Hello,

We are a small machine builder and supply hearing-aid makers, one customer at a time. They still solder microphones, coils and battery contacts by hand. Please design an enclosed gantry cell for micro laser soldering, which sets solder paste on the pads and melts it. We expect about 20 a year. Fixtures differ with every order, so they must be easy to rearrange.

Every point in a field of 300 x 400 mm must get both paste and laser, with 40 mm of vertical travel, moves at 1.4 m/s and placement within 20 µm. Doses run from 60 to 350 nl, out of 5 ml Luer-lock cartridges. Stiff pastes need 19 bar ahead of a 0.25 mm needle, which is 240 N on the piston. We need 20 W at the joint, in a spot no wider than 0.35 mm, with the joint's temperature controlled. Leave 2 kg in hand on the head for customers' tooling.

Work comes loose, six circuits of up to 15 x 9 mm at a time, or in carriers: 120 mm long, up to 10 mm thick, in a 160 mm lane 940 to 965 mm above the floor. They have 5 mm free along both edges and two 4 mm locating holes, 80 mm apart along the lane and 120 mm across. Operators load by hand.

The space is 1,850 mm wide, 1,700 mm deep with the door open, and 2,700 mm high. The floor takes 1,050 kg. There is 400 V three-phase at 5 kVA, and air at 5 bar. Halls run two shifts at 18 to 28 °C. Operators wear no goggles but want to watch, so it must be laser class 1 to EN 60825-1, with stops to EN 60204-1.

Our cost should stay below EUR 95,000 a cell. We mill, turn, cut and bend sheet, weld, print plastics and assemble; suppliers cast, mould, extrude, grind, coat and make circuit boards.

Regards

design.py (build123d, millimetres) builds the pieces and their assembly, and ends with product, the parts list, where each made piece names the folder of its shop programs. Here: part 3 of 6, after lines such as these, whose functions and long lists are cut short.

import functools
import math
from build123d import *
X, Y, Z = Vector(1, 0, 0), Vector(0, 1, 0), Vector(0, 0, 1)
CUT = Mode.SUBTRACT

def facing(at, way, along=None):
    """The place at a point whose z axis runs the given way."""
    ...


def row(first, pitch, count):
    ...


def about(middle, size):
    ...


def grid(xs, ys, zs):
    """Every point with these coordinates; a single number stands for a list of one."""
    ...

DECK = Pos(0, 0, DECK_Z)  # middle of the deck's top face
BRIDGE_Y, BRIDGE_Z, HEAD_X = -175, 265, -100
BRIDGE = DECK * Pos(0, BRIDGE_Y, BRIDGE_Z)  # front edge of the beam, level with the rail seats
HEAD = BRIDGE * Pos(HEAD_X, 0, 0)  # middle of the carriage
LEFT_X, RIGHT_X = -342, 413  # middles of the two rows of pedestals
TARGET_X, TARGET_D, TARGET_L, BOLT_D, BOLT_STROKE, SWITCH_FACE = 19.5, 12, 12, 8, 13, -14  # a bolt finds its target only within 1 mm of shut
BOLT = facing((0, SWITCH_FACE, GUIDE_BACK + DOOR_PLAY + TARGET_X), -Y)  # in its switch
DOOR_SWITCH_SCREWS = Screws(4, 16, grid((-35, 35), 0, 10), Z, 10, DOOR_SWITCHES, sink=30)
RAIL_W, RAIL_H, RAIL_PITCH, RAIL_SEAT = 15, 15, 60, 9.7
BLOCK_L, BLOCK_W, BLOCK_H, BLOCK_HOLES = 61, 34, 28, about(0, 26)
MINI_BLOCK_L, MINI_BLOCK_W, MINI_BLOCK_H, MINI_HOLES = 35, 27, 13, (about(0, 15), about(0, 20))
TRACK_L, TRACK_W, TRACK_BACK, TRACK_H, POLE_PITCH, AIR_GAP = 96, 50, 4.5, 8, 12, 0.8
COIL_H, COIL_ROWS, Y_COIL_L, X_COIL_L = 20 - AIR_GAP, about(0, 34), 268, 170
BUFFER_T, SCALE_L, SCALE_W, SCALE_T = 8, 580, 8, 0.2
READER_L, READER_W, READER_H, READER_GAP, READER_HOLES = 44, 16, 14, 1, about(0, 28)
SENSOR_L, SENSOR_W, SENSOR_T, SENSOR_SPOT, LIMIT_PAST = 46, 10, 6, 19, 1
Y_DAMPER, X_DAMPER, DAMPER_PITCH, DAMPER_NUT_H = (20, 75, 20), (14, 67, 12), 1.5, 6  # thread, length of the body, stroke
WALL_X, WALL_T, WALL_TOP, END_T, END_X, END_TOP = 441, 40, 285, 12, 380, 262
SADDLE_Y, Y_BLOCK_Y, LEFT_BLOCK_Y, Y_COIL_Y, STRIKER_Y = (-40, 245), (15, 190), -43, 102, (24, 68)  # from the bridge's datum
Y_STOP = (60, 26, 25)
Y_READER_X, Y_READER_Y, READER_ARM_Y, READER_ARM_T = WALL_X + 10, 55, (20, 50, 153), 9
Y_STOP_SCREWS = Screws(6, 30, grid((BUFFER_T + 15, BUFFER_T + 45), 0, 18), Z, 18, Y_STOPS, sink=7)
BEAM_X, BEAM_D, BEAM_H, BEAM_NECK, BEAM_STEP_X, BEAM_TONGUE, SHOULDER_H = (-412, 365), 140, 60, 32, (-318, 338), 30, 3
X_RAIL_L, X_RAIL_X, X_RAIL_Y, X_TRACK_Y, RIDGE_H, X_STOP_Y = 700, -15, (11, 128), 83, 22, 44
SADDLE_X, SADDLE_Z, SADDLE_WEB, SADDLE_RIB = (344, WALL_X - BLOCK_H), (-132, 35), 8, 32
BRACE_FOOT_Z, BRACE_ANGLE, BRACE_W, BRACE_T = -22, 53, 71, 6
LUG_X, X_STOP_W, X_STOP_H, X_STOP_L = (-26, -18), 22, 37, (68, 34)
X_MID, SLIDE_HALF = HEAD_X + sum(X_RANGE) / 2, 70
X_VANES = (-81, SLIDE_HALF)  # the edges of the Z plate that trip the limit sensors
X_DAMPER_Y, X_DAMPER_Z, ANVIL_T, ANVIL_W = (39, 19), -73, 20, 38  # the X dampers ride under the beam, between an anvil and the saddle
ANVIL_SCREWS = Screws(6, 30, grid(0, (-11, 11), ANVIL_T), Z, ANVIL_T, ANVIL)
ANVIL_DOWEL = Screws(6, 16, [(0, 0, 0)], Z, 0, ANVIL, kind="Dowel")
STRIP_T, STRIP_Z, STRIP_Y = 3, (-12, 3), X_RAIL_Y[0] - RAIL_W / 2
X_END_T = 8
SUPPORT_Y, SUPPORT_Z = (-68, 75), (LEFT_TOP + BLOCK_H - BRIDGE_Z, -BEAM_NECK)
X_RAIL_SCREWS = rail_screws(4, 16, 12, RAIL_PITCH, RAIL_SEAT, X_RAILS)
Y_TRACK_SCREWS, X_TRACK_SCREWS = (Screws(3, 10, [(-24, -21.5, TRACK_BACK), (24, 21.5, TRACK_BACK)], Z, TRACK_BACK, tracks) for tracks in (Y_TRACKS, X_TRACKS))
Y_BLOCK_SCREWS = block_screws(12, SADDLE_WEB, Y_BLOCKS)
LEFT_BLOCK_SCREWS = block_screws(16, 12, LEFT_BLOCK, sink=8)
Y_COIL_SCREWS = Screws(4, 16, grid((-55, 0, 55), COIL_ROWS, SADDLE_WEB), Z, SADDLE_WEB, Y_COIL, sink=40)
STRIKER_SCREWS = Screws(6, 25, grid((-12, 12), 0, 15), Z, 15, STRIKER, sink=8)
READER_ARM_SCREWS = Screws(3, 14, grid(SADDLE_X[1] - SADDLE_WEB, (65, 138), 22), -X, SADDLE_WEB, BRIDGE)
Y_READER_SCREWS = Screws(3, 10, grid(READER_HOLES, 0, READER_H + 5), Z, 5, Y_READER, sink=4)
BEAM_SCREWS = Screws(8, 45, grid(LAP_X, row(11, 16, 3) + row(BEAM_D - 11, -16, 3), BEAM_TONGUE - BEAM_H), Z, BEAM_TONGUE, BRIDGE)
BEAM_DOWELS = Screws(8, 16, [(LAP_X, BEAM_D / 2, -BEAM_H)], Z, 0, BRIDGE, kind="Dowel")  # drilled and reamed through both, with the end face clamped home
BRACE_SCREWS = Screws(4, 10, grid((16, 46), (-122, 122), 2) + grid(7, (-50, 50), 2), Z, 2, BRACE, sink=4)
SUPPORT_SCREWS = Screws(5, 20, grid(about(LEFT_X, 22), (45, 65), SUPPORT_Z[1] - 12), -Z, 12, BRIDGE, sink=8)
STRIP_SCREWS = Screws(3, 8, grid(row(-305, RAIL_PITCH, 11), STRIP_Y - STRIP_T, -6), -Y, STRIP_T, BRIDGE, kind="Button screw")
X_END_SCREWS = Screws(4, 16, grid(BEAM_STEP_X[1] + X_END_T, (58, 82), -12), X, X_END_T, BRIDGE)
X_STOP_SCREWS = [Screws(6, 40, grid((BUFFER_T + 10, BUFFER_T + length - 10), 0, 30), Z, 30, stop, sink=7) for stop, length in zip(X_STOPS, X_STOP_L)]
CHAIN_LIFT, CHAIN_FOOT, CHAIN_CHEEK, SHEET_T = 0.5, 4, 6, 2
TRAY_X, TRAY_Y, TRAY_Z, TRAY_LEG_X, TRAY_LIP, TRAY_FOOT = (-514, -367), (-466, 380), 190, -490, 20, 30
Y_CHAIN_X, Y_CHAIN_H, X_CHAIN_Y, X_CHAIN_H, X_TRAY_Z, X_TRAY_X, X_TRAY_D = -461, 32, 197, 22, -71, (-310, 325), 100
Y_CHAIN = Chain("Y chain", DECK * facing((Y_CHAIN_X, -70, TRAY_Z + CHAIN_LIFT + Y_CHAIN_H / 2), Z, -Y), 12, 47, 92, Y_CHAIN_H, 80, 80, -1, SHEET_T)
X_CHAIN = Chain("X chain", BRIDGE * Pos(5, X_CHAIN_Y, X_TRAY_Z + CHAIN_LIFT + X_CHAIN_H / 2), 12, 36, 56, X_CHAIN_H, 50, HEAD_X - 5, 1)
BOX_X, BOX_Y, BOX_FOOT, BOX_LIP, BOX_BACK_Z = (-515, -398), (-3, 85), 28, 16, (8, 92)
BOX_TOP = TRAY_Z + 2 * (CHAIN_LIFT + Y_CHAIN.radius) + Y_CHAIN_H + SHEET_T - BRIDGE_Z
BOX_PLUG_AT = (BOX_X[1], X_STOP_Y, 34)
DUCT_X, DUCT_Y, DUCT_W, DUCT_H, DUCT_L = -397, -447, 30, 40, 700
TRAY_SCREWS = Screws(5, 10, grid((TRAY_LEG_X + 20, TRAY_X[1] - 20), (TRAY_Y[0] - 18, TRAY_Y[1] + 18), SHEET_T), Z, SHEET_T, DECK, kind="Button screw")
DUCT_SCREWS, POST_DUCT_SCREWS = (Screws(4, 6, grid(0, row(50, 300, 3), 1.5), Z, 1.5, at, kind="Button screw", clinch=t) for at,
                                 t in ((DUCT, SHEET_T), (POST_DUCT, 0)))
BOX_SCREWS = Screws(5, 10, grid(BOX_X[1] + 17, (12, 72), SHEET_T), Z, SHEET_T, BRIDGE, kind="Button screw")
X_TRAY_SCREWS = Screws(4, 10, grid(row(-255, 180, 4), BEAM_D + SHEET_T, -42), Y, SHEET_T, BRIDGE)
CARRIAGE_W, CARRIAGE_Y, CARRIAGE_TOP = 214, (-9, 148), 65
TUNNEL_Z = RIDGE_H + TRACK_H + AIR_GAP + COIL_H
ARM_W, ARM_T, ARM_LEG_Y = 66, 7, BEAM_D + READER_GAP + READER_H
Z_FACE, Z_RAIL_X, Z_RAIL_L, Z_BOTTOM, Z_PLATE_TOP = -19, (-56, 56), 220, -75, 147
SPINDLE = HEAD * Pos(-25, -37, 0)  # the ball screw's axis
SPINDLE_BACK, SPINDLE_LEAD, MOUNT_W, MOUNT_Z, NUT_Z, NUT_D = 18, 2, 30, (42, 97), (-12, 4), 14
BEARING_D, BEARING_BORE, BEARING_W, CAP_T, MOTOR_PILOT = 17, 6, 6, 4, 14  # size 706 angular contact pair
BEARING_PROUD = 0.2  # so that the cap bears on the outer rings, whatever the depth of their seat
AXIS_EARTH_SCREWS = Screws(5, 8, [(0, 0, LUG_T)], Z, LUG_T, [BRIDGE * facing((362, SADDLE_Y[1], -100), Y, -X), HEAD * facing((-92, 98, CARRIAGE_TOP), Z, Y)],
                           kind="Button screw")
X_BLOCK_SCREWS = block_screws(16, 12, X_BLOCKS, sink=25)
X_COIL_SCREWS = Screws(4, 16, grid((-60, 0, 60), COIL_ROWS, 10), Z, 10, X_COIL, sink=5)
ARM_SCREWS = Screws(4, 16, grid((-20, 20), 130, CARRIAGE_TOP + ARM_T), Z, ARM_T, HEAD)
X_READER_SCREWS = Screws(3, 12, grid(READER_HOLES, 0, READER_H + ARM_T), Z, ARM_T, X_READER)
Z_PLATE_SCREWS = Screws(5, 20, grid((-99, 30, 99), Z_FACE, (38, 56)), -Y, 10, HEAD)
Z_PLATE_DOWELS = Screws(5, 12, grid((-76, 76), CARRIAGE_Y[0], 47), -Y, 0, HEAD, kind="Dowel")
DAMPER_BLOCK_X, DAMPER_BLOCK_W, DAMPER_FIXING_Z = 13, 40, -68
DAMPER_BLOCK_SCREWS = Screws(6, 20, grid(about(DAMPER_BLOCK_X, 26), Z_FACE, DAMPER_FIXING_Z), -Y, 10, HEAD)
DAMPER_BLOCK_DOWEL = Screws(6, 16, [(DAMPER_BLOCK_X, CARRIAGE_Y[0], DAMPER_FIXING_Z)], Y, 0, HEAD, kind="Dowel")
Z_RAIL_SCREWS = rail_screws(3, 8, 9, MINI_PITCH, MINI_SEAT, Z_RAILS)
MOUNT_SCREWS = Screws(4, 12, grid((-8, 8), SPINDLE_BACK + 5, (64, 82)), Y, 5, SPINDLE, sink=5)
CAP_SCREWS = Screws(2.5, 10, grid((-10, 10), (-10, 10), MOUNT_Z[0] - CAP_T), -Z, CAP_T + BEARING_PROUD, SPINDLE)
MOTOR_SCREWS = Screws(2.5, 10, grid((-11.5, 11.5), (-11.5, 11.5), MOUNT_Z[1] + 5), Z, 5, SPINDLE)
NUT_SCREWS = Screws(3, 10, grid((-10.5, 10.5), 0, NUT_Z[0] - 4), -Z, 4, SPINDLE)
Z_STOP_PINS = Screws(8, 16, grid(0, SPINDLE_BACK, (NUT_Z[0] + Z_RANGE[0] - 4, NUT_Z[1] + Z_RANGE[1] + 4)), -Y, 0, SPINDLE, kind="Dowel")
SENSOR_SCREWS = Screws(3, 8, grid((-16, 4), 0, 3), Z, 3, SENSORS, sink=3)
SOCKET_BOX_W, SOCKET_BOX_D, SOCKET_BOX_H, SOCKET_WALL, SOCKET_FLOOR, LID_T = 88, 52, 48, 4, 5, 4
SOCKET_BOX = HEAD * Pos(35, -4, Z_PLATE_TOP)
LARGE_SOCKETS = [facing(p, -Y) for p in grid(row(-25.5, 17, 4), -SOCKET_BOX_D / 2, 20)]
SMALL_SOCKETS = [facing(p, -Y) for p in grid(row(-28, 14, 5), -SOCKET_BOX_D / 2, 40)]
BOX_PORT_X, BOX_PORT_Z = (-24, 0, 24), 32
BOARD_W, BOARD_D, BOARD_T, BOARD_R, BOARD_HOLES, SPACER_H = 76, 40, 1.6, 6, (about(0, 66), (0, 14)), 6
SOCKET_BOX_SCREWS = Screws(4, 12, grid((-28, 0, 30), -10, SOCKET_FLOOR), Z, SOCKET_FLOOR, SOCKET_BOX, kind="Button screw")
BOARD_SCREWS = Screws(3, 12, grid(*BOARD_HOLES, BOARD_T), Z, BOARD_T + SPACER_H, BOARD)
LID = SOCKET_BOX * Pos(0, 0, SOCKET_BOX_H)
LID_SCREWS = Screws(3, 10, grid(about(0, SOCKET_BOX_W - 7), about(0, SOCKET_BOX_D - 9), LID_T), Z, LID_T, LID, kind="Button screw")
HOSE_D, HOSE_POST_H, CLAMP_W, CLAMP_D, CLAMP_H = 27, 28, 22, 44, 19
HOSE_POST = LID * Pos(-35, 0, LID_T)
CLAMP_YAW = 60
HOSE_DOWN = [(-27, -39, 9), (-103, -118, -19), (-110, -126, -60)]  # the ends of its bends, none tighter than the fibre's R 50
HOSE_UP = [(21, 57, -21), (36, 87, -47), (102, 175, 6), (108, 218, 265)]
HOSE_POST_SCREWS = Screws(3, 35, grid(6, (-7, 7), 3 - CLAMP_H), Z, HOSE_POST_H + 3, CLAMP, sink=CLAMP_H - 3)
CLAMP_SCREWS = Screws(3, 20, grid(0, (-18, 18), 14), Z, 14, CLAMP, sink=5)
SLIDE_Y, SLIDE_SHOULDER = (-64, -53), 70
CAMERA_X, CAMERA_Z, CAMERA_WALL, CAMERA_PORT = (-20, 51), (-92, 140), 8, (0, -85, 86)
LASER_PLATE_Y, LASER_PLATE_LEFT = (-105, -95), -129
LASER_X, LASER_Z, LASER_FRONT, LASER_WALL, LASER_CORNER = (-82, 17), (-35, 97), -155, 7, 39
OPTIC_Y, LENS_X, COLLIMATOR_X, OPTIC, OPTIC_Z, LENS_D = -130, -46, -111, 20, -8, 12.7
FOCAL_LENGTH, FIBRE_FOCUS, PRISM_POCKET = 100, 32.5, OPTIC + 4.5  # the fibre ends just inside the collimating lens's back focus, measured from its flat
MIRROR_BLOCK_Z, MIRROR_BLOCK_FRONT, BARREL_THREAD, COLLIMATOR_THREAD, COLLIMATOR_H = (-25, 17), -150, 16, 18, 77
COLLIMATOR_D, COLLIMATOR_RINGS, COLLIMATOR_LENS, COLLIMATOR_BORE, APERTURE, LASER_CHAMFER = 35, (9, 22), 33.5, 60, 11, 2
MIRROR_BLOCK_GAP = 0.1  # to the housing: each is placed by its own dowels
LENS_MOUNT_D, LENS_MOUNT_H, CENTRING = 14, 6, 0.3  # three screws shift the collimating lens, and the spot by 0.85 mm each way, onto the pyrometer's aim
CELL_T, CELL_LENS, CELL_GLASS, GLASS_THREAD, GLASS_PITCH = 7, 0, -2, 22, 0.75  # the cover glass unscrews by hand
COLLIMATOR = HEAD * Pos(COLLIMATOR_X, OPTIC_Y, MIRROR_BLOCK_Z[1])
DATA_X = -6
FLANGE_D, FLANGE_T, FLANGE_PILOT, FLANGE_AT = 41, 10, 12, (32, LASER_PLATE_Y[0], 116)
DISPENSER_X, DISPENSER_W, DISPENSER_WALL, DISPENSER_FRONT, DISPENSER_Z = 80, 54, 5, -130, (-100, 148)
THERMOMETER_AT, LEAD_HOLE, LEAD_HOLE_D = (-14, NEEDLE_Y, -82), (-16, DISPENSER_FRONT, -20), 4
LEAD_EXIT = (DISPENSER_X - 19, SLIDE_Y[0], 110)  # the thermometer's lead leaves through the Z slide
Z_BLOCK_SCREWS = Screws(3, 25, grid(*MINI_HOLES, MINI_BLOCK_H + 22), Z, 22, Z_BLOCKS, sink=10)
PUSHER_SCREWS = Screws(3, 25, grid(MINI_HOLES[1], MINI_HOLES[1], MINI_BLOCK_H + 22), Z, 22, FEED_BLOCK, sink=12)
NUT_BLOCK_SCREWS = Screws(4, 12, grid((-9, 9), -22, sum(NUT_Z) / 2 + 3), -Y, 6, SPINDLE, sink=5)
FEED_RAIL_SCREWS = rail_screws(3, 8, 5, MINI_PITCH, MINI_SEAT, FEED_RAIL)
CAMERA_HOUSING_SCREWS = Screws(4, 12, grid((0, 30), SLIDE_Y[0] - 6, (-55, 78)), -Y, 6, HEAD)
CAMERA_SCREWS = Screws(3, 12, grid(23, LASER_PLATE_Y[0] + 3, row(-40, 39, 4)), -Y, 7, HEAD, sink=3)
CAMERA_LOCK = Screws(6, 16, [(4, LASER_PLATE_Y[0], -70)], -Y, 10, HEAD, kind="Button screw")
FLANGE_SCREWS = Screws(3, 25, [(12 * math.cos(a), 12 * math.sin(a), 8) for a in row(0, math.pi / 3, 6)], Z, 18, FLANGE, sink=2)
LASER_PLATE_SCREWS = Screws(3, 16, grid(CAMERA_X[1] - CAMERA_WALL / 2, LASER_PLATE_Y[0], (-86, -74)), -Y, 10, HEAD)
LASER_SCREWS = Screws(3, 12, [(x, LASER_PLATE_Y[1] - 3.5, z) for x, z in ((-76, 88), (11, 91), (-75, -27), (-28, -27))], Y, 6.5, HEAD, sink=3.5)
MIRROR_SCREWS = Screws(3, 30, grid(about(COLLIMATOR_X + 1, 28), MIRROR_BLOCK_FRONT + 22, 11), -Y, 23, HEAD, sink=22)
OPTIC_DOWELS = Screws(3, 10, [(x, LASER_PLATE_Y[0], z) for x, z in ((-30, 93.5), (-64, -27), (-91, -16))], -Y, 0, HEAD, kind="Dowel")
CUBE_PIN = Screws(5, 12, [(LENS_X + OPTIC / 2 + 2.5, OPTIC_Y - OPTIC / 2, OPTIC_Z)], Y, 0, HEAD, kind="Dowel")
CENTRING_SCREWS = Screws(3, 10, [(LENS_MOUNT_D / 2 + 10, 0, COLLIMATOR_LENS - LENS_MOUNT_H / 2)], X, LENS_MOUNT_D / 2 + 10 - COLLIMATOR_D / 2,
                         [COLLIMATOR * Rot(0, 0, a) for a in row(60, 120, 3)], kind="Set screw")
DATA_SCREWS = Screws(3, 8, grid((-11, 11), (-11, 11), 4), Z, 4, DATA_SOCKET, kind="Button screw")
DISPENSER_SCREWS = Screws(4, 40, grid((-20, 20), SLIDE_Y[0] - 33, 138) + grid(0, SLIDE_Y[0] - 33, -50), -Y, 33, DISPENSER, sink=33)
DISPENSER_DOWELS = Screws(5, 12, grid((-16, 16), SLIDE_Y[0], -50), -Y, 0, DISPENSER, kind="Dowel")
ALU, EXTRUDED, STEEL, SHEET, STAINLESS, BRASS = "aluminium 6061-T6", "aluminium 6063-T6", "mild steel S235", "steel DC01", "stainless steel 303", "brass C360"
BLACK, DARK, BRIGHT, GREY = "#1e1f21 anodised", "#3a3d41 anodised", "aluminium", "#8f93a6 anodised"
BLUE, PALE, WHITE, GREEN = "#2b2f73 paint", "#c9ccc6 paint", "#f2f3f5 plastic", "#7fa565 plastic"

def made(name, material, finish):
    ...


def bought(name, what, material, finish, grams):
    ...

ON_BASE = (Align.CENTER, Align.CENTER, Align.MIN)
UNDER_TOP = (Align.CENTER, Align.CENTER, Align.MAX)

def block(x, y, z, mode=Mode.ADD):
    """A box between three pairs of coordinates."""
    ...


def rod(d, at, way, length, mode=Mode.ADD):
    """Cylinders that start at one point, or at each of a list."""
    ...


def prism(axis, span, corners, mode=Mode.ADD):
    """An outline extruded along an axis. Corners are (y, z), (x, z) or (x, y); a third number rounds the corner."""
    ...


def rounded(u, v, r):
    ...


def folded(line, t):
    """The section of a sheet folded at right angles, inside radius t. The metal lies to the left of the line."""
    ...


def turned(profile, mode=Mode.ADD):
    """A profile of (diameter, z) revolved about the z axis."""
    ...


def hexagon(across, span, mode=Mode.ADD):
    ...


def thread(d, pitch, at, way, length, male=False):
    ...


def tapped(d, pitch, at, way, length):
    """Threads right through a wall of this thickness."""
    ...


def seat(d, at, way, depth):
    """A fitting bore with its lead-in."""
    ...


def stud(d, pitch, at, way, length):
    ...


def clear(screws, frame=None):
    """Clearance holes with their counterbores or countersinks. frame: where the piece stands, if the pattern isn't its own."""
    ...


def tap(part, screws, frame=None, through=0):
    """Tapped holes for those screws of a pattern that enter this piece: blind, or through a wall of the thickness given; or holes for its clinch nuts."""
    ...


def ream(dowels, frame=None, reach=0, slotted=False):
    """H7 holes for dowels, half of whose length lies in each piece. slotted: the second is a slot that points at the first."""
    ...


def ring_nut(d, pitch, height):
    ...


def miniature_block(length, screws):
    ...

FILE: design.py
@bought("Feed block", "linear guide ball block, miniature size 12, long, 36 N m", "stainless steel 420", "steel", 54)
def make_feed_block():
    return miniature_block(MINI_BLOCK_L + 10, PUSHER_SCREWS)


Y_MOTOR = "iron-core linear motor 400 V, 300 N at 4 A, 900 N at 14 A peak, with thermal sensor"
X_MOTOR = "iron-core linear motor 400 V, 180 N at 2.5 A, 500 N at 8 A peak, with thermal sensor"


def magnet_plate():
    with BuildPart() as part:
        block(about(0, TRACK_L - 0.6), about(0, TRACK_W), (0, TRACK_BACK))
        with Locations((0, 0, TRACK_BACK)), GridLocations(POLE_PITCH, 0, TRACK_L // POLE_PITCH, 1):
            Box(POLE_PITCH - 2, 36, TRACK_H - TRACK_BACK, align=ON_BASE)
        clear(Y_TRACK_SCREWS)
    return part.part


def coil(length, screws):
    with BuildPart() as part:
        prism("z", (-COIL_H, 0), rounded(about(0, length), about(0, TRACK_W), 4))
        tap(part, screws)
    return part.part


@bought("Y magnet plate", Y_MOTOR, "steel", "nickel", 240)
def make_y_magnet_plate():
    return magnet_plate()


@bought("X magnet plate", X_MOTOR, "steel", "nickel", 240)
def make_x_magnet_plate():
    return magnet_plate()


@bought("Y coil", Y_MOTOR, "steel", "black paint", 1600)
def make_y_coil():
    return coil(Y_COIL_L, Y_COIL_SCREWS)


@bought("X coil", X_MOTOR, "steel", "black paint", 1000)
def make_x_coil():
    return coil(X_COIL_L, X_COIL_SCREWS)


def stop_block(length, width, height, screws):
    with BuildPart() as part:
        block((BUFFER_T, BUFFER_T + length), about(0, width), (0, height))
        clear(screws)
    return part.part


def buffer(width, height):
    with BuildPart() as part:
        prism("x", (0, BUFFER_T), rounded(about(0, width), (0.5, height), 1))
    return part.part


@made("Y stop", ALU, BLACK)
def make_y_stop():
    return stop_block(*Y_STOP, Y_STOP_SCREWS)


@made("Long X stop", ALU, BLACK)
def make_long_x_stop():
    return stop_block(X_STOP_L[0], X_STOP_W, X_STOP_H, X_STOP_SCREWS[0])


@made("Short X stop", ALU, BLACK)
def make_short_x_stop():
    return stop_block(X_STOP_L[1], X_STOP_W, X_STOP_H, X_STOP_SCREWS[1])


@made("Y buffer", "rubber NBR", GREEN)
def make_y_buffer():
    return buffer(*Y_STOP[1:])


@made("X buffer", "rubber NBR", GREEN)
def make_x_buffer():
    return buffer(X_STOP_W, X_STOP_H)


def ram(d, length):
    """A rod with its tip at the origin and a collar at its far end."""
    with BuildPart() as part:
        turned([(0, -length - 4), (d + 2, -length - 4), (d + 2, -length), (d, -length), (d, -1), (d - 2, 0), (0, 0)])
    return part.part


def ram_bore(d, length, stroke, at=Pos(0, 0, 0)):
    """The room in which such a rod, drawn at a place, moves over its stroke."""
    way = -at.z_axis.direction
    rod(d + 0.06, at.position, way, length, CUT)
    rod(d + 2.06, at.position + way * (length - stroke[1]), way, 4 + stroke[1] - stroke[0], CUT)


def damper(d, length, stroke):
    with BuildPart() as part:
        stud(d, DAMPER_PITCH, (0, 0, -stroke - 1), -Z, length)
        ram_bore(d / 2, 2 * stroke, (-stroke, 0))
    return part.part

Y_SHOCK = "high-energy hydraulic shock absorber M20 x 1.5 with return spring, 20 mm stroke, 80 J"
X_SHOCK = "high-energy hydraulic shock absorber M14 x 1.5 with return spring, 12 mm stroke, 30 J"


@bought("Y damper", Y_SHOCK, "steel", "blackened steel", 130)
def make_y_damper():
    return damper(*Y_DAMPER)


@bought("Y damper rod", Y_SHOCK, "steel", "chrome", 28)
def make_y_damper_rod():
    return ram(Y_DAMPER[0] / 2, 2 * Y_DAMPER[2])


@bought("Y damper nut", "steel lock nut M20 x 1.5", "steel", "zinc steel", 12)
def make_y_damper_nut():
    return ring_nut(Y_DAMPER[0], DAMPER_PITCH, DAMPER_NUT_H)


@bought("X damper", X_SHOCK, "steel", "blackened steel", 58)
def make_x_damper():
    return damper(*X_DAMPER)


@bought("X damper rod", X_SHOCK, "steel", "chrome", 9)
def make_x_damper_rod():
    return ram(X_DAMPER[0] / 2, 2 * X_DAMPER[2])


@bought("X damper nut", "steel lock nut M14 x 1.5", "steel", "zinc steel", 7)
def make_x_damper_nut():
    return ring_nut(X_DAMPER[0], DAMPER_PITCH, DAMPER_NUT_H)


@made("Damper block", ALU, BLACK)
def make_damper_block():
    with BuildPart() as part:
        sides = about(DAMPER_BLOCK_X, DAMPER_BLOCK_W)
        block(sides, (CARRIAGE_Y[0], X_DAMPER_Y[0] + 12), about(X_DAMPER_Z, 24))
        tapped(X_DAMPER[0], DAMPER_PITCH, grid(sides[0], X_DAMPER_Y, X_DAMPER_Z), X, DAMPER_BLOCK_W)
        tap(part, DAMPER_BLOCK_SCREWS)
        ream(DAMPER_BLOCK_DOWEL)
    return part.part


@made("Damper anvil", ALU, BLACK)
def make_damper_anvil():
    with BuildPart() as part:
        block(about(0, ANVIL_T), about(0, ANVIL_W), (0, ANVIL_T))
        clear(ANVIL_SCREWS)
        ream(ANVIL_DOWEL)
    return part.part


@bought("Scale tape", "self-adhesive optical scale tape, 20 um pitch, with reference mark", "steel", "#cbbfb0 steel", 8)
def make_scale_tape():
    with BuildPart() as part:
        block(about(0, SCALE_L), about(0, SCALE_W), (0, SCALE_T))
    return part.part


@bought("Read head", "optical encoder read head 5 V, 0.1 um", "zinc", "dark grey paint", 45)
def make_read_head():
    with BuildPart() as part:
        prism("z", (0, READER_H), rounded(about(0, READER_L), about(0, READER_W), 2))
        tap(part, Y_READER_SCREWS)
    return part.part


@bought("Proximity sensor", "inductive proximity sensor 24 V, flat, 4 mm on any metal", "zinc", "nickel", 15)
def make_proximity_sensor():
    with BuildPart() as part:
        prism("z", (0, SENSOR_T), rounded(about(0, SENSOR_L), about(0, SENSOR_W), 2))
        rod(3.5, (SENSOR_SPOT, 0, SENSOR_T), -Z, 0.2, CUT)
        clear(SENSOR_SCREWS)
    return part.part


GUARD_LOCK = "coded safety switch with solenoid bolt, 24 V 6 W, two outputs that close only while the bolt is home in its target"


@bought("Door switch", GUARD_LOCK, "PBT-GF30", "#e3c11c plastic", 300)
def make_door_switch():
    with BuildPart() as part:
        prism("z", (0, 40), rounded((-45, 45), (SWITCH_FACE, 30), 3))
        ram_bore(BOLT_D, 30, (0, BOLT_STROKE), BOLT)
        clear(DOOR_SWITCH_SCREWS)
    return part.part


@bought("Door bolt", GUARD_LOCK, "stainless steel 304", "stainless steel", 14)
def make_door_bolt():
    return ram(BOLT_D, 30)


@bought("Door target", "push-in target bush 12 x 12 with coded transponder", "PA6", "#e3c11c plastic", 1)
def make_door_target():
    with BuildPart() as part:
        outside, bore = TARGET_D + 0.08, BOLT_D + 2
        turned([(0, -TARGET_L), (TARGET_D - 1, -TARGET_L), (outside, 1 - TARGET_L), (outside, 0), (bore, 0), (bore, 2 - TARGET_L), (0, 2 - TARGET_L)])
    return part.part


# ---------------------------------------------------------------- bridge
@made("Saddle", ALU, BLACK)
def make_saddle():
    with BuildPart() as part:
        ridge_x = BEAM_X[1] + (SADDLE_Z[1] - BRACE_FOOT_Z) / math.tan(math.radians(BRACE_ANGLE))
        prism("y", SADDLE_Y, [(SADDLE_X[0], SADDLE_Z[0]), (SADDLE_X[1], SADDLE_Z[0]), (SADDLE_X[1], SADDLE_Z[1]), (ridge_x, SADDLE_Z[1]),
                              (BEAM_X[1], BRACE_FOOT_Z), (BEAM_X[1], -BEAM_H), (SADDLE_X[0], -BEAM_H)])
        for z in ((SADDLE_Z[0] - 20, -BEAM_H - 20), (-11, SADDLE_Z[1] + 20)):
            prism("x", (SADDLE_X[0], SADDLE_X[1] - SADDLE_WEB), rounded((SADDLE_Y[0] + SADDLE_RIB, SADDLE_Y[1] - SADDLE_RIB), z, 11), CUT)
        clear(Y_BLOCK_SCREWS, BRIDGE)
        clear(Y_COIL_SCREWS, BRIDGE)
        clear(READER_ARM_SCREWS)
        tap(part, BEAM_SCREWS, through=20)
        tap(part, STRIKER_SCREWS, BRIDGE)
        tap(part, BRACE_SCREWS, BRIDGE)
        tap(part, AXIS_EARTH_SCREWS, BRIDGE)
        ream(BEAM_DOWELS, reach=20)
    return part.part


@made("Brace", ALU, GREY)
def make_brace():
    with BuildPart() as part:
        block((0, BRACE_W), about(0, SADDLE_Y[1] - SADDLE_Y[0]), (0, BRACE_T))
        prism("z", (0, BRACE_T), rounded((22, 62), about(0, 140), 4), CUT)
        clear(BRACE_SCREWS)
    return part.part


@made("Striker", ALU, BLACK)
def make_striker():
    with BuildPart() as part:
        block(about(0, STRIKER_Y[1] - STRIKER_Y[0]), (-10, 10), (0, 22))
        clear(STRIKER_SCREWS)
    return part.part


@made("Reader arm", ALU, BRIGHT)
def make_reader_arm():
    with BuildPart() as part:
        under = WALL_TOP + READER_GAP + READER_H - BRIDGE_Z
        front, leg, rear = READER_ARM_Y
        block((SADDLE_X[1], WALL_X + 26), (front, rear), (under, under + READER_ARM_T))
        block((SADDLE_X[1], SADDLE_X[1] + 10), (leg, rear), (17, under))
        block((WALL_X + 22, WALL_X + 26), (front, rear), (under - 8, under))  # vane for the limit sensors
        tap(part, READER_ARM_SCREWS, through=10)
        clear(Y_READER_SCREWS, BRIDGE)
    return part.part


@made("Bridge beam", ALU, BLACK)
def make_bridge_beam():
    with BuildPart() as part:
        prism("y", (0, BEAM_D), [(BEAM_X[0], 0), (BEAM_X[0], -BEAM_NECK), (BEAM_STEP_X[0], -BEAM_NECK), (BEAM_STEP_X[0], -BEAM_H), (BEAM_X[1], -BEAM_H),
                                 (BEAM_X[1], BEAM_TONGUE - BEAM_H), (BEAM_STEP_X[1], BEAM_TONGUE - BEAM_H), (BEAM_STEP_X[1], 0)])
        bed = (X_RAIL_X - X_RAIL_L / 2, BEAM_STEP_X[1])
        block(bed, (X_RAIL_Y[0] + RAIL_W / 2, X_RAIL_Y[1] - RAIL_W / 2), (0, SHOULDER_H))
        block(bed, about(X_TRACK_Y, TRACK_W + 2), (0, RIDGE_H))
        block(BEAM_X, (0, STRIP_Y), (STRIP_Z[0], 0), CUT)
        for x in row(-225, 155, 4):  # pockets between the ribs
            prism("z", (-BEAM_H, -16), rounded(about(x, 145), (20, BEAM_D - 20), 12), CUT)
        for x in row(-198, 78, 6):
            prism("z", (0, SHOULDER_H), rounded(about(x, 70), (24, 53), 14), CUT)
        clear(BEAM_SCREWS)
        ream(BEAM_DOWELS, reach=BEAM_TONGUE)
        ream(ANVIL_DOWEL, BRIDGE, reach=12)
        for screws in (X_RAIL_SCREWS, X_TRACK_SCREWS, *X_STOP_SCREWS, SUPPORT_SCREWS, STRIP_SCREWS, X_END_SCREWS, BOX_SCREWS, X_TRAY_SCREWS, SENSOR_SCREWS,
                       ANVIL_SCREWS):
            tap(part, screws, BRIDGE)
    return part.part


@made("Rail strip", "aluminium 5052-H32", BLACK)
def make_rail_strip():
    with BuildPart() as part:
        block(about(X_RAIL_X, X_RAIL_L), (STRIP_Y - STRIP_T, STRIP_Y), STRIP_Z)
        clear(STRIP_SCREWS)
    return part.part


@made("Beam end plate", ALU, BRIGHT)
def make_beam_end_plate():
    with BuildPart() as part:
        block((BEAM_STEP_X[1], BEAM_STEP_X[1] + X_END_T), (0, BEAM_D), (-24, 12))
        clear(X_END_SCREWS)
    return part.part


@made("Support", ALU, BRIGHT)
def make_support():
    with BuildPart() as part:
        sides = about(LEFT_X, 36)
        block(sides, SUPPORT_Y, SUPPORT_Z)
        block(sides, (SUPPORT_Y[0], 35), (SUPPORT_Z[1] - 1, SUPPORT_Z[1]), CUT)
        rod(24, grid(sides, 17, SUPPORT_Z[0]), Z, 20, CUT)  # a neck that lets the bridge grow with heat
        clear(LEFT_BLOCK_SCREWS, BRIDGE)
        clear(SUPPORT_SCREWS)
    return part.part


# ---------------------------------------------------------------- cable ways
@made("Chain tray", SHEET, "#d5d9d6 paint")
def make_chain_tray():
    with BuildPart() as part:
        front, rear = TRAY_Y
        prism("x", (TRAY_LEG_X, TRAY_X[1]), folded([(rear + TRAY_FOOT, SHEET_T), (rear, SHEET_T), (rear, TRAY_Z), (front, TRAY_Z), (front, SHEET_T),
                (front - TRAY_FOOT, SHEET_T)], SHEET_T))
        prism("y", (front + 3 * SHEET_T, rear - 3 * SHEET_T), folded([(TRAY_X[0], TRAY_Z + TRAY_LIP), (TRAY_X[0], TRAY_Z - SHEET_T),
                (TRAY_LEG_X, TRAY_Z - SHEET_T)], SHEET_T))
        chamfer(part.edges().filter_by(Axis.X).group_by(Axis.Z)[-1], 8)
        rod(5, grid((-466, -436), front, TRAY_Z - 36), Y, SHEET_T, CUT)  # for cable ties
        clear(TRAY_SCREWS)
        for screws in (DUCT_SCREWS, Y_CHAIN.fixed_screws):
            tap(part, screws, DECK)
    return part.part


@bought("Duct", "slotted wiring duct 30 x 40", "PVC", "#b4b8b2 plastic", 160)
def make_duct():
    with BuildPart() as part:
        block(about(0, DUCT_W), (0, DUCT_L), (0, DUCT_H - 1.5))
        block(about(0, DUCT_W - 3), (0, DUCT_L), (1.5, DUCT_H - 3.5), CUT)
        block(about(0, DUCT_W - 5), (0, DUCT_L), (1.5, DUCT_H), CUT)
        with Locations((0, DUCT_L / 2, 21)), GridLocations(0, 12.5, 1, 55):
            Box(DUCT_W, 4, 26, mode=CUT)
        clear(DUCT_SCREWS)
    return part.part


@bought("Duct lid", "snap-on lid for wiring duct 30", "PVC", "#b4b8b2 plastic", 60)
def make_duct_lid():
    with BuildPart() as part:
        side = [(15, 0), (15, -1.5), (12.5, -1.5), (12.5, -3.5), (12.9, -3.5), (12.2, -6), (11.5, -6), (11.5, -1.5)]
        prism("y", (0, DUCT_L), side + [(-x, z) for x, z in side[::-1]])
    return part.part


@bought("Cable tie", "cable tie 3.6 x 140", "PA6", "black plastic", 1)
def make_cable_tie():
    with BuildPart() as part:
        prism("z", (0, 3.6), rounded(about(0, 20.4), about(0, 21.4), 5.2))
        prism("z", (0, 3.6), rounded(about(0, 18), about(0, 19), 4), CUT)
        block((-14, -9.5), (-5, 1), (-1, 4.6))
    return part.part


@made("Cable box", SHEET, "#26272a paint")
def make_cable_box():
    with BuildPart() as part:
        left, right = BOX_X
        prism("y", BOX_Y, folded([(right + BOX_FOOT, SHEET_T), (right, SHEET_T), (right, BOX_TOP), (left, BOX_TOP), (left, BOX_TOP - BOX_LIP)], SHEET_T))
        back = BOX_Y[1] + 3 * SHEET_T
        prism("z", BOX_BACK_Z, folded([(right, BOX_Y[1]), (right, back), (left, back)], SHEET_T))
        rod(12.3, BOX_PLUG_AT, -X, SHEET_T, CUT)
        clear(BOX_SCREWS)
        tap(part, Y_CHAIN.moving_screws, BRIDGE)
    return part.part


@bought("Sensor plug", "round connector for the limit sensors, five poles, 24 V", "PA6", WHITE, 25)
def make_sensor_plug():
    with BuildPart() as part:
        turned([(0, 0), (19, 0), (19, 10), (16, 10), (16, 22), (19, 22), (19, 34), (11, 40), (0, 40)])
        stud(12, 0.75, (0, 0, 0), -Z, 8)
    return part.part


@made("X tray", SHEET, "#26272a paint")
def make_x_tray():
    with BuildPart() as part:
        under = X_TRAY_Z - SHEET_T
        prism("x", X_TRAY_X, folded([(BEAM_D, -32), (BEAM_D, under), (BEAM_D + X_TRAY_D, under), (BEAM_D + X_TRAY_D, under + 20)], SHEET_T))
        clear(X_TRAY_SCREWS)
        tap(part, X_CHAIN.fixed_screws, BRIDGE)
    return part.part


def chain_link(chain, eyes=True, pins=True, screws=None):
    with BuildPart() as part:
        pitch, half, height = chain.pitch, chain.width / 2, chain.height
        block(about(pitch / 2, pitch - height - 2), (-half, half), about(0, height))  # cheeks
        block(about(pitch / 2, 0.46 * pitch), about(0, chain.width - 2 * CHAIN_CHEEK - 1), about(0, height))  # crossbars
        block((0, pitch), about(0, chain.width - 2 * CHAIN_CHEEK), (3 - height / 2, height / 2 - (0 if screws else 3)), CUT)
        for side in (-1, 1):
            outer, inner, leaf = side * half, side * (half - CHAIN_CHEEK), CHAIN_CHEEK / 2 - 0.1
            if eyes:
                block((0, pitch / 2), (outer, outer - side * leaf), about(0, height))
                rod(height, (0, outer, 0), -side * Y, leaf)
                rod(10.2, (0, outer, 0), -side * Y, leaf, CUT)
            if pins:
                block((pitch / 2, pitch), (inner, inner + side * leaf), about(0, height))
                rod(height, (pitch, inner, 0), side * Y, leaf)
                rod(10, (pitch, inner, 0), side * Y, CHAIN_CHEEK)
        if screws:
            sole = -height / 2 - CHAIN_LIFT
            block((0, pitch / 2) if pins else (pitch / 2, pitch), (-half, half), (sole, sole + CHAIN_FOOT))
            clear(screws)
    return part.part


@bought("Y chain link", "energy chain link 92 x 32, R 80", "PA6-GF30", "#2c2e31 plastic", 36)
def make_y_chain_link():
    return chain_link(Y_CHAIN)


@bought("Y chain fixed end", "energy chain bracket 92 x 32, with pins and strain-relief comb", "PA6-GF30", "#2c2e31 plastic", 30)
def make_y_chain_fixed_end():
    return chain_link(Y_CHAIN, eyes=False, screws=Y_CHAIN.fixed_screws)


@bought("Y chain moving end", "energy chain bracket 92 x 32, with eyes and strain-relief comb", "PA6-GF30", "#2c2e31 plastic", 30)
def make_y_chain_moving_end():
    return chain_link(Y_CHAIN, pins=False, screws=Y_CHAIN.moving_screws)


@bought("X chain link", "energy chain link 56 x 22, R 50", "PA6-GF30", "#2c2e31 plastic", 16)
def make_x_chain_link():
    return chain_link(X_CHAIN)


@bought("X chain fixed end", "energy chain bracket 56 x 22, with pins and strain-relief comb", "PA6-GF30", "#2c2e31 plastic", 14)
def make_x_chain_fixed_end():
    return chain_link(X_CHAIN, eyes=False, screws=X_CHAIN.fixed_screws)


@bought("X chain moving end", "energy chain bracket 56 x 22, with eyes and strain-relief comb", "PA6-GF30", "#2c2e31 plastic", 14)
def make_x_chain_moving_end():
    return chain_link(X_CHAIN, pins=False, screws=X_CHAIN.moving_screws)


# ---------------------------------------------------------------- carriage and Z drive
@made("Carriage", ALU, BLACK)
def make_carriage():
    with BuildPart() as part:
        block(about(0, CARRIAGE_W), CARRIAGE_Y, (BLOCK_H, CARRIAGE_TOP))
        front, rear, tip = X_RAIL_Y[0] + BLOCK_W / 2 + 1, X_RAIL_Y[1] - BLOCK_W / 2 - 1, X_STOP_Y + X_STOP_W / 2
        prism("z", (BLOCK_H, TUNNEL_Z), [(-CARRIAGE_W, front), (LUG_X[0], front, 3.5), (LUG_X[0], tip), (LUG_X[1], tip), (LUG_X[1], front, 3.5),
                                         (CARRIAGE_W, front), (CARRIAGE_W, rear), (-CARRIAGE_W, rear)], CUT)  # tunnel, with the lug that meets the buffers
        clear(X_BLOCK_SCREWS, HEAD)
        clear(X_COIL_SCREWS, HEAD)
        tap(part, ARM_SCREWS)
        tap(part, AXIS_EARTH_SCREWS, HEAD)
        tap(part, Z_PLATE_SCREWS)
        ream(Z_PLATE_DOWELS)
    return part.part


@made("Chain arm", ALU, BLACK)
def make_chain_arm():
    with BuildPart() as part:
        pad, top, rear = X_TRAY_Z + 2 * (CHAIN_LIFT + X_CHAIN.radius) + X_CHAIN_H, CARRIAGE_TOP + ARM_T, X_CHAIN_Y + X_CHAIN.width / 2
        prism("x", about(0, ARM_W), [(120, CARRIAGE_TOP), (ARM_LEG_Y, CARRIAGE_TOP, 6.5), (ARM_LEG_Y, -18), (ARM_LEG_Y + ARM_T, -18),
                                     (ARM_LEG_Y + ARM_T, pad, 6.5), (rear, pad), (rear, top), (120, top)])
        clear(ARM_SCREWS)
        clear(X_READER_SCREWS, HEAD)
        tap(part, X_CHAIN.moving_screws, HEAD)
    return part.part


@made("Z plate", ALU, BLACK)
def make_z_plate():
    with BuildPart() as part:
        left, right = about(0, CARRIAGE_W)
        prism("y", (Z_FACE, CARRIAGE_Y[0]), [(-SLIDE_HALF, Z_BOTTOM), (SLIDE_HALF, Z_BOTTOM), (SLIDE_HALF, 20, 9), (right, 20), (right, Z_PLATE_TOP),
                                            (-66, Z_PLATE_TOP, 9), (-66, 172), (left, 172), (left, 20), (X_VANES[0], 20, 9), (X_VANES[0], -28), (-SLIDE_HALF, -28, 9)])
        clear(Z_PLATE_SCREWS)
        clear(DAMPER_BLOCK_SCREWS)
        clear(MOUNT_SCREWS, HEAD)
        for screws in (Z_RAIL_SCREWS, SENSOR_SCREWS):
            tap(part, screws, HEAD, through=10)
        tap(part, SOCKET_BOX_SCREWS, HEAD)
        ream(Z_PLATE_DOWELS, reach=10, slotted=True)
        ream(DAMPER_BLOCK_DOWEL, reach=10)
        ream(Z_STOP_PINS, HEAD, reach=10)
    return part.part


@made("Motor mount", ALU, BLACK)
def make_motor_mount():
    with BuildPart() as part:
        low, top = MOUNT_Z
        block(about(0, MOUNT_W), (-MOUNT_W / 2, SPINDLE_BACK), (low + BEARING_PROUD, top))
        block(about(0, MOUNT_W), (-MOUNT_W, 9), (low + 2 * BEARING_W + 2, top - 7), CUT)
        seat(BEARING_D, (0, 0, low + BEARING_PROUD), Z, 2 * BEARING_W - BEARING_PROUD)
        rod(MOTOR_PILOT, (0, 0, low), Z, top - low, CUT)
        tap(part, MOUNT_SCREWS, through=9)
        tap(part, CAP_SCREWS)
        tap(part, MOTOR_SCREWS)
    return part.part


Z_BEARING = "angular contact ball bearing 706, 6 x 17 x 6"


@bought("Z bearing outer ring", Z_BEARING, "bearing steel 100Cr6", "steel", 4)
def make_z_bearing_outer_ring():
    with BuildPart() as part:
        turned([(10.1, 0), (BEARING_D, 0), (BEARING_D, BEARING_W), (10.1, BEARING_W)])
    return part.part


@bought("Z bearing inner ring", Z_BEARING, "bearing steel 100Cr6", "steel", 2)
def make_z_bearing_inner_ring():
    with BuildPart() as part:
        turned([(BEARING_BORE, 0), (10, 0), (10, BEARING_W), (BEARING_BORE, BEARING_W)])
    return part.part


@made("Bearing cap", "stainless steel 304", "stainless steel")
def make_bearing_cap():
    with BuildPart() as part:
        prism("z", (MOUNT_Z[0] - CAP_T, MOUNT_Z[0]), rounded(about(0, MOUNT_W), about(0, MOUNT_W), 2))
        rod(14, (0, 0, MOUNT_Z[0]), -Z, CAP_T, CUT)
        clear(CAP_SCREWS)
    return part.part


BALL_SCREW = "ground ball screw 8 x 2 with flanged nut and machined end"


@bought("Ball screw", BALL_SCREW, "bearing steel 100Cr6", "steel", 45)
def make_ball_screw():
    with BuildPart() as part:
        seat = MOUNT_Z[0]
        turned([(0, -56), (8, -56), (8, seat - 4), (9.5, seat - 4), (9.5, seat), (BEARING_BORE, seat), (BEARING_BORE, seat + 20), (5, seat + 20),
                (5, seat + 32), (0, seat + 32)])
        thread(BEARING_BORE, 0.75, (0, 0, seat + 20), -Z, 9, male=True)
    return part.part


@bought("Ball nut", BALL_SCREW, "bearing steel 100Cr6", "steel", 25)
def make_ball_nut():
    with BuildPart() as part:
        prism("z", (NUT_Z[0] - 4, NUT_Z[0]), rounded((-14, 14), (-9, 9), 6))
        rod(NUT_D - 0.02, (0, 0, NUT_Z[0]), Z, NUT_Z[1] - NUT_Z[0])
        rod(8.06, (0, 0, NUT_Z[0] - 4), Z, 20, CUT)
        clear(NUT_SCREWS)
    return part.part


@bought("Lock nut", "precision lock nut M6 x 0.75", "steel", "blackened steel", 4)
def make_lock_nut():
    with BuildPart() as part:
        rod(9.5, (0, 0, 0), Z, 3)
        hexagon(10, (3, 7))
        tapped(BEARING_BORE, 0.75, (0, 0, 0), Z, 7)
    return part.part


@bought("Coupling", "bellows clamp coupling 13 x 22, bores 5, 0.5 N m", "aluminium", BRIGHT, 7)
def make_coupling():
    with BuildPart() as part:
        turned([(5, 0), (13, 0), (13, 7), (10, 7), (12, 9), (10, 11), (12, 13), (10, 15), (13, 15), (13, 22), (5, 22)])
    return part.part


Z_MOTOR = "servo motor 30 mm, 24 V 70 W, 0.11 N m rated, 0.33 N m peak, with absolute BiSS-C encoder and spring-applied brake of 0.2 N m"


@bought("Z motor", Z_MOTOR, "aluminium", "#333538 paint", 400)
def make_z_motor():
    with BuildPart() as part:
        block(about(0, MOUNT_W), about(0, MOUNT_W), (0, 97))
        with Locations(*grid(about(0, MOUNT_W), about(0, MOUNT_W), 5)):
            Box(14, 14, 92, align=ON_BASE, mode=CUT)
        rod(MOTOR_PILOT - 0.04, (0, 0, 0), -Z, 2)
        rod(5.06, (0, 0, -2), Z, 42, CUT)
        clear(MOTOR_SCREWS, SPINDLE * Pos(0, 0, MOUNT_Z[1]))
    return part.part


@bought("Z motor shaft", Z_MOTOR, "steel", "steel", 9)
def make_z_motor_shaft():
    with BuildPart() as part:
        rod(5, (0, 0, -19), Z, 58.9)
    return part.part


@made("Socket box", ALU, BLACK)
def make_socket_box():
    with BuildPart() as part:
        block(about(0, SOCKET_BOX_W), about(0, SOCKET_BOX_D), (0, SOCKET_BOX_H))
        prism("z", (SOCKET_FLOOR, SOCKET_BOX_H), rounded(about(0, SOCKET_BOX_W - 2 * SOCKET_WALL), about(0, SOCKET_BOX_D - 2 * SOCKET_WALL), 7), CUT)
        tapped(12, 1, [at.position for at in LARGE_SOCKETS], Y, SOCKET_WALL)
        tapped(8, 1, [at.position for at in SMALL_SOCKETS], Y, SOCKET_WALL)
        tapped(16, 1.5, grid(BOX_PORT_X, SOCKET_BOX_D / 2, BOX_PORT_Z), -Y, SOCKET_WALL)
        clear(SOCKET_BOX_SCREWS)
        tap(part, BOARD_SCREWS, SOCKET_BOX, through=SOCKET_FLOOR)
        tap(part, LID_SCREWS, SOCKET_BOX)
    return part.part


def socket(d):
    with BuildPart() as part:
        hexagon(d + 2, (0, 3))
        turned([(0, 3), (d, 3), (d, 12), (d - 2, 12), (d - 2, 7), (0, 7)])
        stud(d, 1, (0, 0, 0), -Z, 8)
    return part.part


@bought("Large socket", "keyed panel socket M12, eight poles, 24 V 4 A", "brass", "nickel", 14)
def make_large_socket():
    return socket(12)


@bought("Power socket", "keyed panel socket M12, L-coded, five poles, 24 V 16 A", "brass", "nickel", 16)
def make_power_socket():
    return socket(12)


@bought("Box gland", "cable gland M16 with strain relief, for 8 mm cable", "PA6", "black plastic", 7)
def make_box_gland():
    with BuildPart() as part:
        hexagon(19, (0, 4))
        turned([(0, 4), (15, 4), (15, 6), (20, 6), (20, 19), (15, 24), (0, 24)])
        stud(16, 1.5, (0, 0, 0), -Z, 8)
        rod(8.1, (0, 0, -8), Z, 32, CUT)
    return part.part


@bought("Small socket", "keyed panel socket M8, eight poles, 24 V 1.5 A", "brass", "nickel", 7)
def make_small_socket():
    return socket(8)


@made("Head board", "FR4", "green plastic")
def make_head_board():
    with BuildPart() as part:
        prism("z", (0, BOARD_T), rounded(about(0, BOARD_W), about(0, BOARD_D), BOARD_R))
        rod(3.2, grid(*BOARD_HOLES, 0), Z, BOARD_T, CUT)
    return part.part


@bought("Spacer", "nylon spacer 6 x 3.2 x 6", "PA6", WHITE, 0.2)
def make_spacer():
    with BuildPart() as part:
        turned([(3.2, 0), (6, 0), (6, SPACER_H), (3.2, SPACER_H)])
    return part.part


@made("Socket lid", "aluminium 5052-H32", BRIGHT)
def make_socket_lid():
    with BuildPart() as part:
        prism("z", (0, LID_T), rounded(about(0, SOCKET_BOX_W + 2), about(0, SOCKET_BOX_D), 1))
        clear(LID_SCREWS)
        tap(part, HOSE_POST_SCREWS, LID, through=LID_T)
    return part.part


@made("Hose post", ALU, BRIGHT)
def make_hose_post():
    with BuildPart() as part:
        block((-19, 19), (-17, 17), (0, HOSE_POST_H))
        clear(HOSE_POST_SCREWS, HOSE_POST)
    return part.part


@made("Hose saddle", ALU, BLACK)
def make_hose_saddle():
    with BuildPart() as part:
        block(about(0, CLAMP_W), about(0, CLAMP_D), (-CLAMP_H, 0))
        rod(HOSE_D, (-CLAMP_W / 2, 0, 0), X, CLAMP_W, CUT)
        clear(HOSE_POST_SCREWS)
        tap(part, CLAMP_SCREWS)
    return part.part


@made("Hose cap", ALU, BLACK)
def make_hose_cap():
    with BuildPart() as part:
        block(about(0, CLAMP_W), about(0, CLAMP_D), (0.5, CLAMP_H))
        rod(HOSE_D, (-CLAMP_W / 2, 0, 0), X, CLAMP_W, CUT)
        clear(CLAMP_SCREWS)
    return part.part


@functools.cache
def hose_places():
    """The guide hose's links and, between each two, a joint: from the laser head through the clamp to the top."""
    through = X.rotate(Axis.Z, CLAMP_YAW)
    with BuildLine() as course:
        Line(-16 * through, 16 * through)
        for way, ends in ((-through, HOSE_DOWN), (through, HOSE_UP)):
            start = 16 * way
            for end in ends:
                start, way = end, TangentArc(start, end, tangent=way) % 1
    path = course.wire()
    count = 2 * round(path.length / 9)
    points = [path.position_at(k / count) for k in range(count + 1)]
    points = points if points[0].Z < points[-1].Z else points[::-1]
    places, side = [], X
    for before, at, after in zip(points, points[1:], points[2:]):
        way = (after - before).normalized()
        side -= way * side.dot(way)
        places.append(facing(at, way, side))
    return places


@bought("Guide hose", "jointed guide hose 27 mm, R 50, slit for laying in made-up cables, head end with split end fitting", "PA6", "#232427 plastic", 210)
def make_guide_hose():
    with BuildPart() as part:
        places = hose_places()
        with BuildPart(mode=Mode.PRIVATE) as link:  # a slit ring on two webs round the spine
            turned([(HOSE_D - 5, -2.6), (HOSE_D, -2.6), (HOSE_D, 2.6), (HOSE_D - 5, 2.6)])
            block((-2, 2), about(0, HOSE_D), (-2.6, 2.6), CUT)
            block(about(0, HOSE_D - 3), (-4.5, 4.5), (-2.6, 2.6))
        with Locations(*places[::2]):
            add(link.part)
        with Locations(*places[1::2]):
            Box(20, 7, 7.6)
        with Locations(places[0] * Pos(0, 0, -1)):
            Cylinder(20, 19, align=UNDER_TOP)
            Cylinder(HOSE_D / 2 - 2, 19, align=UNDER_TOP, mode=CUT)
    return part.part


# ---------------------------------------------------------------- Z slide and camera
@made("Z slide", ALU, BLACK)
def make_z_slide():
    with BuildPart() as part:
        right = DISPENSER_X + DISPENSER_W / 2
        prism("y", SLIDE_Y, [(-SLIDE_HALF, -40), (CAMERA_X[0], -40, 11), (CAMERA_X[0], Z_BOTTOM), (right, Z_BOTTOM), (right, DISPENSER_Z[1]),
                             (CAMERA_X[0], DISPENSER_Z[1]), (CAMERA_X[0], SLIDE_SHOULDER, 11), (-SLIDE_HALF, SLIDE_SHOULDER)])
        for x in Z_RAIL_X:
            block(about(x, MINI_BLOCK_W + 1), (SLIDE_Y[1], Z_FACE - MINI_BLOCK_H), (-40, SLIDE_SHOULDER))
        rod(LEAD_HOLE_D, LEAD_EXIT, Y, SLIDE_Y[1] - SLIDE_Y[0], CUT)
        clear(Z_BLOCK_SCREWS, HEAD)
        clear(NUT_BLOCK_SCREWS, HEAD)
        for screws in (CAMERA_HOUSING_SCREWS, DISPENSER_SCREWS, FEED_RAIL_SCREWS):
            tap(part, screws, HEAD, through=SLIDE_Y[1] - SLIDE_Y[0])
        ream(DISPENSER_DOWELS, HEAD, reach=SLIDE_Y[1] - SLIDE_Y[0])
    return part.part

@made("Nut block", ALU, BLACK)
def make_nut_block():
    with BuildPart() as part:
        prism("z", NUT_Z, [(-15, -16), (15, -16), (15, 5, 3.5), (27, 5), (27, 10.5), (15, 10.5, 3.5), (15, SPINDLE_BACK - 1), (-15, SPINDLE_BACK - 1)])  # with the home sensor's vane
        seat(NUT_D, (0, 0, NUT_Z[0]), Z, NUT_Z[1] - NUT_Z[0])
        tap(part, NUT_SCREWS)
        tap(part, NUT_BLOCK_SCREWS)
    return part.part


@made("Camera housing", ALU, BLACK)
def make_camera_housing():
    with BuildPart() as part:
        block(CAMERA_X, (LASER_PLATE_Y[1], SLIDE_Y[0]), CAMERA_Z)
        left, right, low, top = CAMERA_X[0] + CAMERA_WALL, CAMERA_X[1] - CAMERA_WALL, CAMERA_Z[0] - 20, CAMERA_Z[1] + 20
        prism("y", (LASER_PLATE_Y[1], SLIDE_Y[0] - 6), [(left, low), (right, low), (right, 95, 7), (12, 95), (12, top), (left, top)], CUT)  # open to the top for the plug
        clear(CAMERA_HOUSING_SCREWS)
        tap(part, FLANGE_SCREWS, HEAD)
        tap(part, LASER_PLATE_SCREWS)
        seat(FLANGE_PILOT, Vector(FLANGE_AT) + Y * 10, Y, 8)
    return part.part


@bought("Stereo camera", "stereo camera 24 V 6 W, field 6 x 4.5 mm, with RGB LED lights", "aluminium", "black paint", 260)
def make_stereo_camera():
    with BuildPart() as part:
        front = LASER_PLATE_Y[1]
        block((-9, 40), (front, front + 19), (-78, 86))
        rod(15, grid((2, 29), front + 10, -78), -Z, 12)
        rod(19, grid((2, 29), front + 10, -90), -Z, 6)
        stud(12, 1, CAMERA_PORT, Z, 7)
        tap(part, CAMERA_SCREWS)
        tap(part, CAMERA_LOCK)
    return part.part


# ---------------------------------------------------------------- laser head
@made("Laser plate", ALU, BLACK)
def make_laser_plate():
    with BuildPart() as part:
        prism("y", LASER_PLATE_Y, [(LASER_PLATE_LEFT, MIRROR_BLOCK_Z[0]), (LASER_X[0], MIRROR_BLOCK_Z[0], 7), (LASER_X[0], LASER_Z[0]),
                                   (CAMERA_X[0], LASER_Z[0], 7),
                                   (CAMERA_X[0], CAMERA_Z[0]), (CAMERA_X[1], CAMERA_Z[0]), (CAMERA_X[1], CAMERA_Z[1]), (8, CAMERA_Z[1], 22), (8, LASER_Z[1], 7),
                                   (LASER_X[0], LASER_Z[1]), (LASER_X[0], MIRROR_BLOCK_Z[1], 7), (LASER_PLATE_LEFT, MIRROR_BLOCK_Z[1])])
        for screws in (CAMERA_SCREWS, CAMERA_LOCK, FLANGE_SCREWS, LASER_PLATE_SCREWS, LASER_SCREWS):
            clear(screws, HEAD)
        tap(part, MIRROR_SCREWS, through=10)
        ream(OPTIC_DOWELS, reach=10)
        seat(FLANGE_PILOT, FLANGE_AT, Y, 10)
    return part.part


@made("Head flange", ALU, DARK)
def make_head_flange():
    with BuildPart() as part:
        pilot = FLANGE_PILOT - 0.04
        turned([(0, -15), (pilot - 1, -15), (pilot, -14.5), (pilot, 0), (FLANGE_D, 0), (FLANGE_D, FLANGE_T - 2), (FLANGE_D - 4, FLANGE_T), (0, FLANGE_T)])
        clear(FLANGE_SCREWS)
    return part.part


@made("Laser housing", ALU, "#b9bbbd anodised")
def make_laser_housing():
    with BuildPart() as part:
        (left, right), (low, top), floor = LASER_X, LASER_Z, OPTIC_Z - OPTIC / 2
        prism("y", (LASER_FRONT, LASER_PLATE_Y[0]), [(left, low, 3), (right - LASER_CORNER, low, 3), (right, low + LASER_CORNER, 3), (right, top, 3),
                (left, top, 6)])
        chamfer(part.faces().sort_by(Axis.Y)[0].edges(), LASER_CHAMFER)
        inside, roof = (left + LASER_WALL, right - LASER_WALL), top - LASER_WALL
        prism("y", (OPTIC_Y - OPTIC / 2, LASER_PLATE_Y[0]),  # the cube stands on the floor, against this pocket's bottom and a pin
              [(inside[0], floor, 7), (-16, floor, 7), (inside[1], 8, 7), (inside[1], roof, 7), (inside[0], roof, 7)], CUT)
        prism("y", (LASER_FRONT + 4, LASER_PLATE_Y[0]), rounded(inside, (OPTIC_Z + OPTIC / 2 + 3, roof), 7), CUT)
        rod(14, (left, OPTIC_Y, OPTIC_Z), X, LASER_WALL + 7, CUT)
        tapped(BARREL_THREAD, 1, (LENS_X, OPTIC_Y, low), Z, floor - low)
        rod(12.2, grid((LENS_X, DATA_X), OPTIC_Y, top), -Z, LASER_WALL, CUT)
        tap(part, LASER_SCREWS)
        ream(OPTIC_DOWELS, slotted=True)
        ream(CUBE_PIN)
        tap(part, DATA_SCREWS, HEAD, through=LASER_WALL + 2)
    return part.part


@made("Mirror block", ALU, BLACK)
def make_mirror_block():
    with BuildPart() as part:
        block((LASER_PLATE_LEFT, LASER_X[0] - MIRROR_BLOCK_GAP), (MIRROR_BLOCK_FRONT, LASER_PLATE_Y[0]), MIRROR_BLOCK_Z)
        deep, right, top = (OPTIC_Y - OPTIC / 2, LASER_PLATE_Y[0]), COLLIMATOR_X + OPTIC / 2, OPTIC_Z + OPTIC / 2
        prism("y", deep, rounded((right - PRISM_POCKET, right), (top - PRISM_POCKET, top), 4.5), CUT)  # the prism's legs seat on its top and right walls
        rod(9, (right - 3, deep[0], top - 3), Y, deep[1] - deep[0], CUT)  # corner relief
        tapped(COLLIMATOR_THREAD, 1, (COLLIMATOR_X, OPTIC_Y, MIRROR_BLOCK_Z[1]), -Z, MIRROR_BLOCK_Z[1] - top)
        rod(14, (LASER_X[0], OPTIC_Y, OPTIC_Z), -X, LASER_X[0] - right, CUT)
        clear(MIRROR_SCREWS)
        ream(OPTIC_DOWELS)
    return part.part


@made("Collimator", STAINLESS, "stainless steel")
def make_collimator():
    with BuildPart() as part:
        bore, screw = LENS_MOUNT_D + 2 * CENTRING, COLLIMATOR_THREAD
        turned([(bore, -9), (screw - 1, -9), (screw, -8.5), (screw, -2), (screw - 1.4, -2), (screw - 1.4, 0),
                (COLLIMATOR_D, 0), (COLLIMATOR_D, 34), (30, 36), (15, COLLIMATOR_H), (5, COLLIMATOR_H),
                (5, COLLIMATOR_BORE), (APERTURE, COLLIMATOR_BORE), (APERTURE, COLLIMATOR_LENS), (bore, COLLIMATOR_LENS)])
        for z in COLLIMATOR_RINGS:
            turned([(COLLIMATOR_D - 2, z), (COLLIMATOR_D, z), (COLLIMATOR_D, z + 2), (COLLIMATOR_D - 2, z + 2)], CUT)
        thread(screw, 1, (0, 0, -9), Z, 7, male=True)
        tapped(8, 0.75, (0, 0, COLLIMATOR_H), -Z, 8)
        rod(7.25, (0, 0, COLLIMATOR_H), -Z, 10, CUT)
        tap(part, CENTRING_SCREWS, COLLIMATOR, through=10.5)
    return part.part


@bought("Fibre plug", "SMA 905 fibre plug with M8 receptacle and boot, 105 um core, NA 0.12", "stainless steel 304", "#1f4a47 plastic", 18)
def make_fibre_plug():
    with BuildPart() as part:
        hexagon(9, (0, 14))
        turned([(0, 14), (10, 14), (10, 34), (8, 46), (0, 46)])
        stud(8, 0.75, (0, 0, 0), -Z, 6)
        rod(3.2, (0, 0, 0), -Z, COLLIMATOR_H - COLLIMATOR_LENS - FIBRE_FOCUS)  # ferrule
    return part.part


@made("Lens cell", ALU, BRIGHT)
def make_lens_cell():
    with BuildPart() as part:
        core = GLASS_THREAD - GLASS_PITCH
        turned([(core, -CELL_T), (29, -CELL_T), (30, 0.5 - CELL_T), (30, 0), (BARREL_THREAD - 1.4, 0), (BARREL_THREAD - 1.4, 2), (BARREL_THREAD, 2),
                (BARREL_THREAD, 10.5), (BARREL_THREAD - 1, 11),
                (LENS_D + 0.1, 11), (LENS_D + 0.1, CELL_LENS), (APERTURE, CELL_LENS), (APERTURE, CELL_GLASS), (core, CELL_GLASS)])
        thread(BARREL_THREAD, 1, (0, 0, 11), -Z, 9, male=True)
        tapped(GLASS_THREAD, GLASS_PITCH, (0, 0, -CELL_T), Z, CELL_T + CELL_GLASS - 1.2)
    return part.part
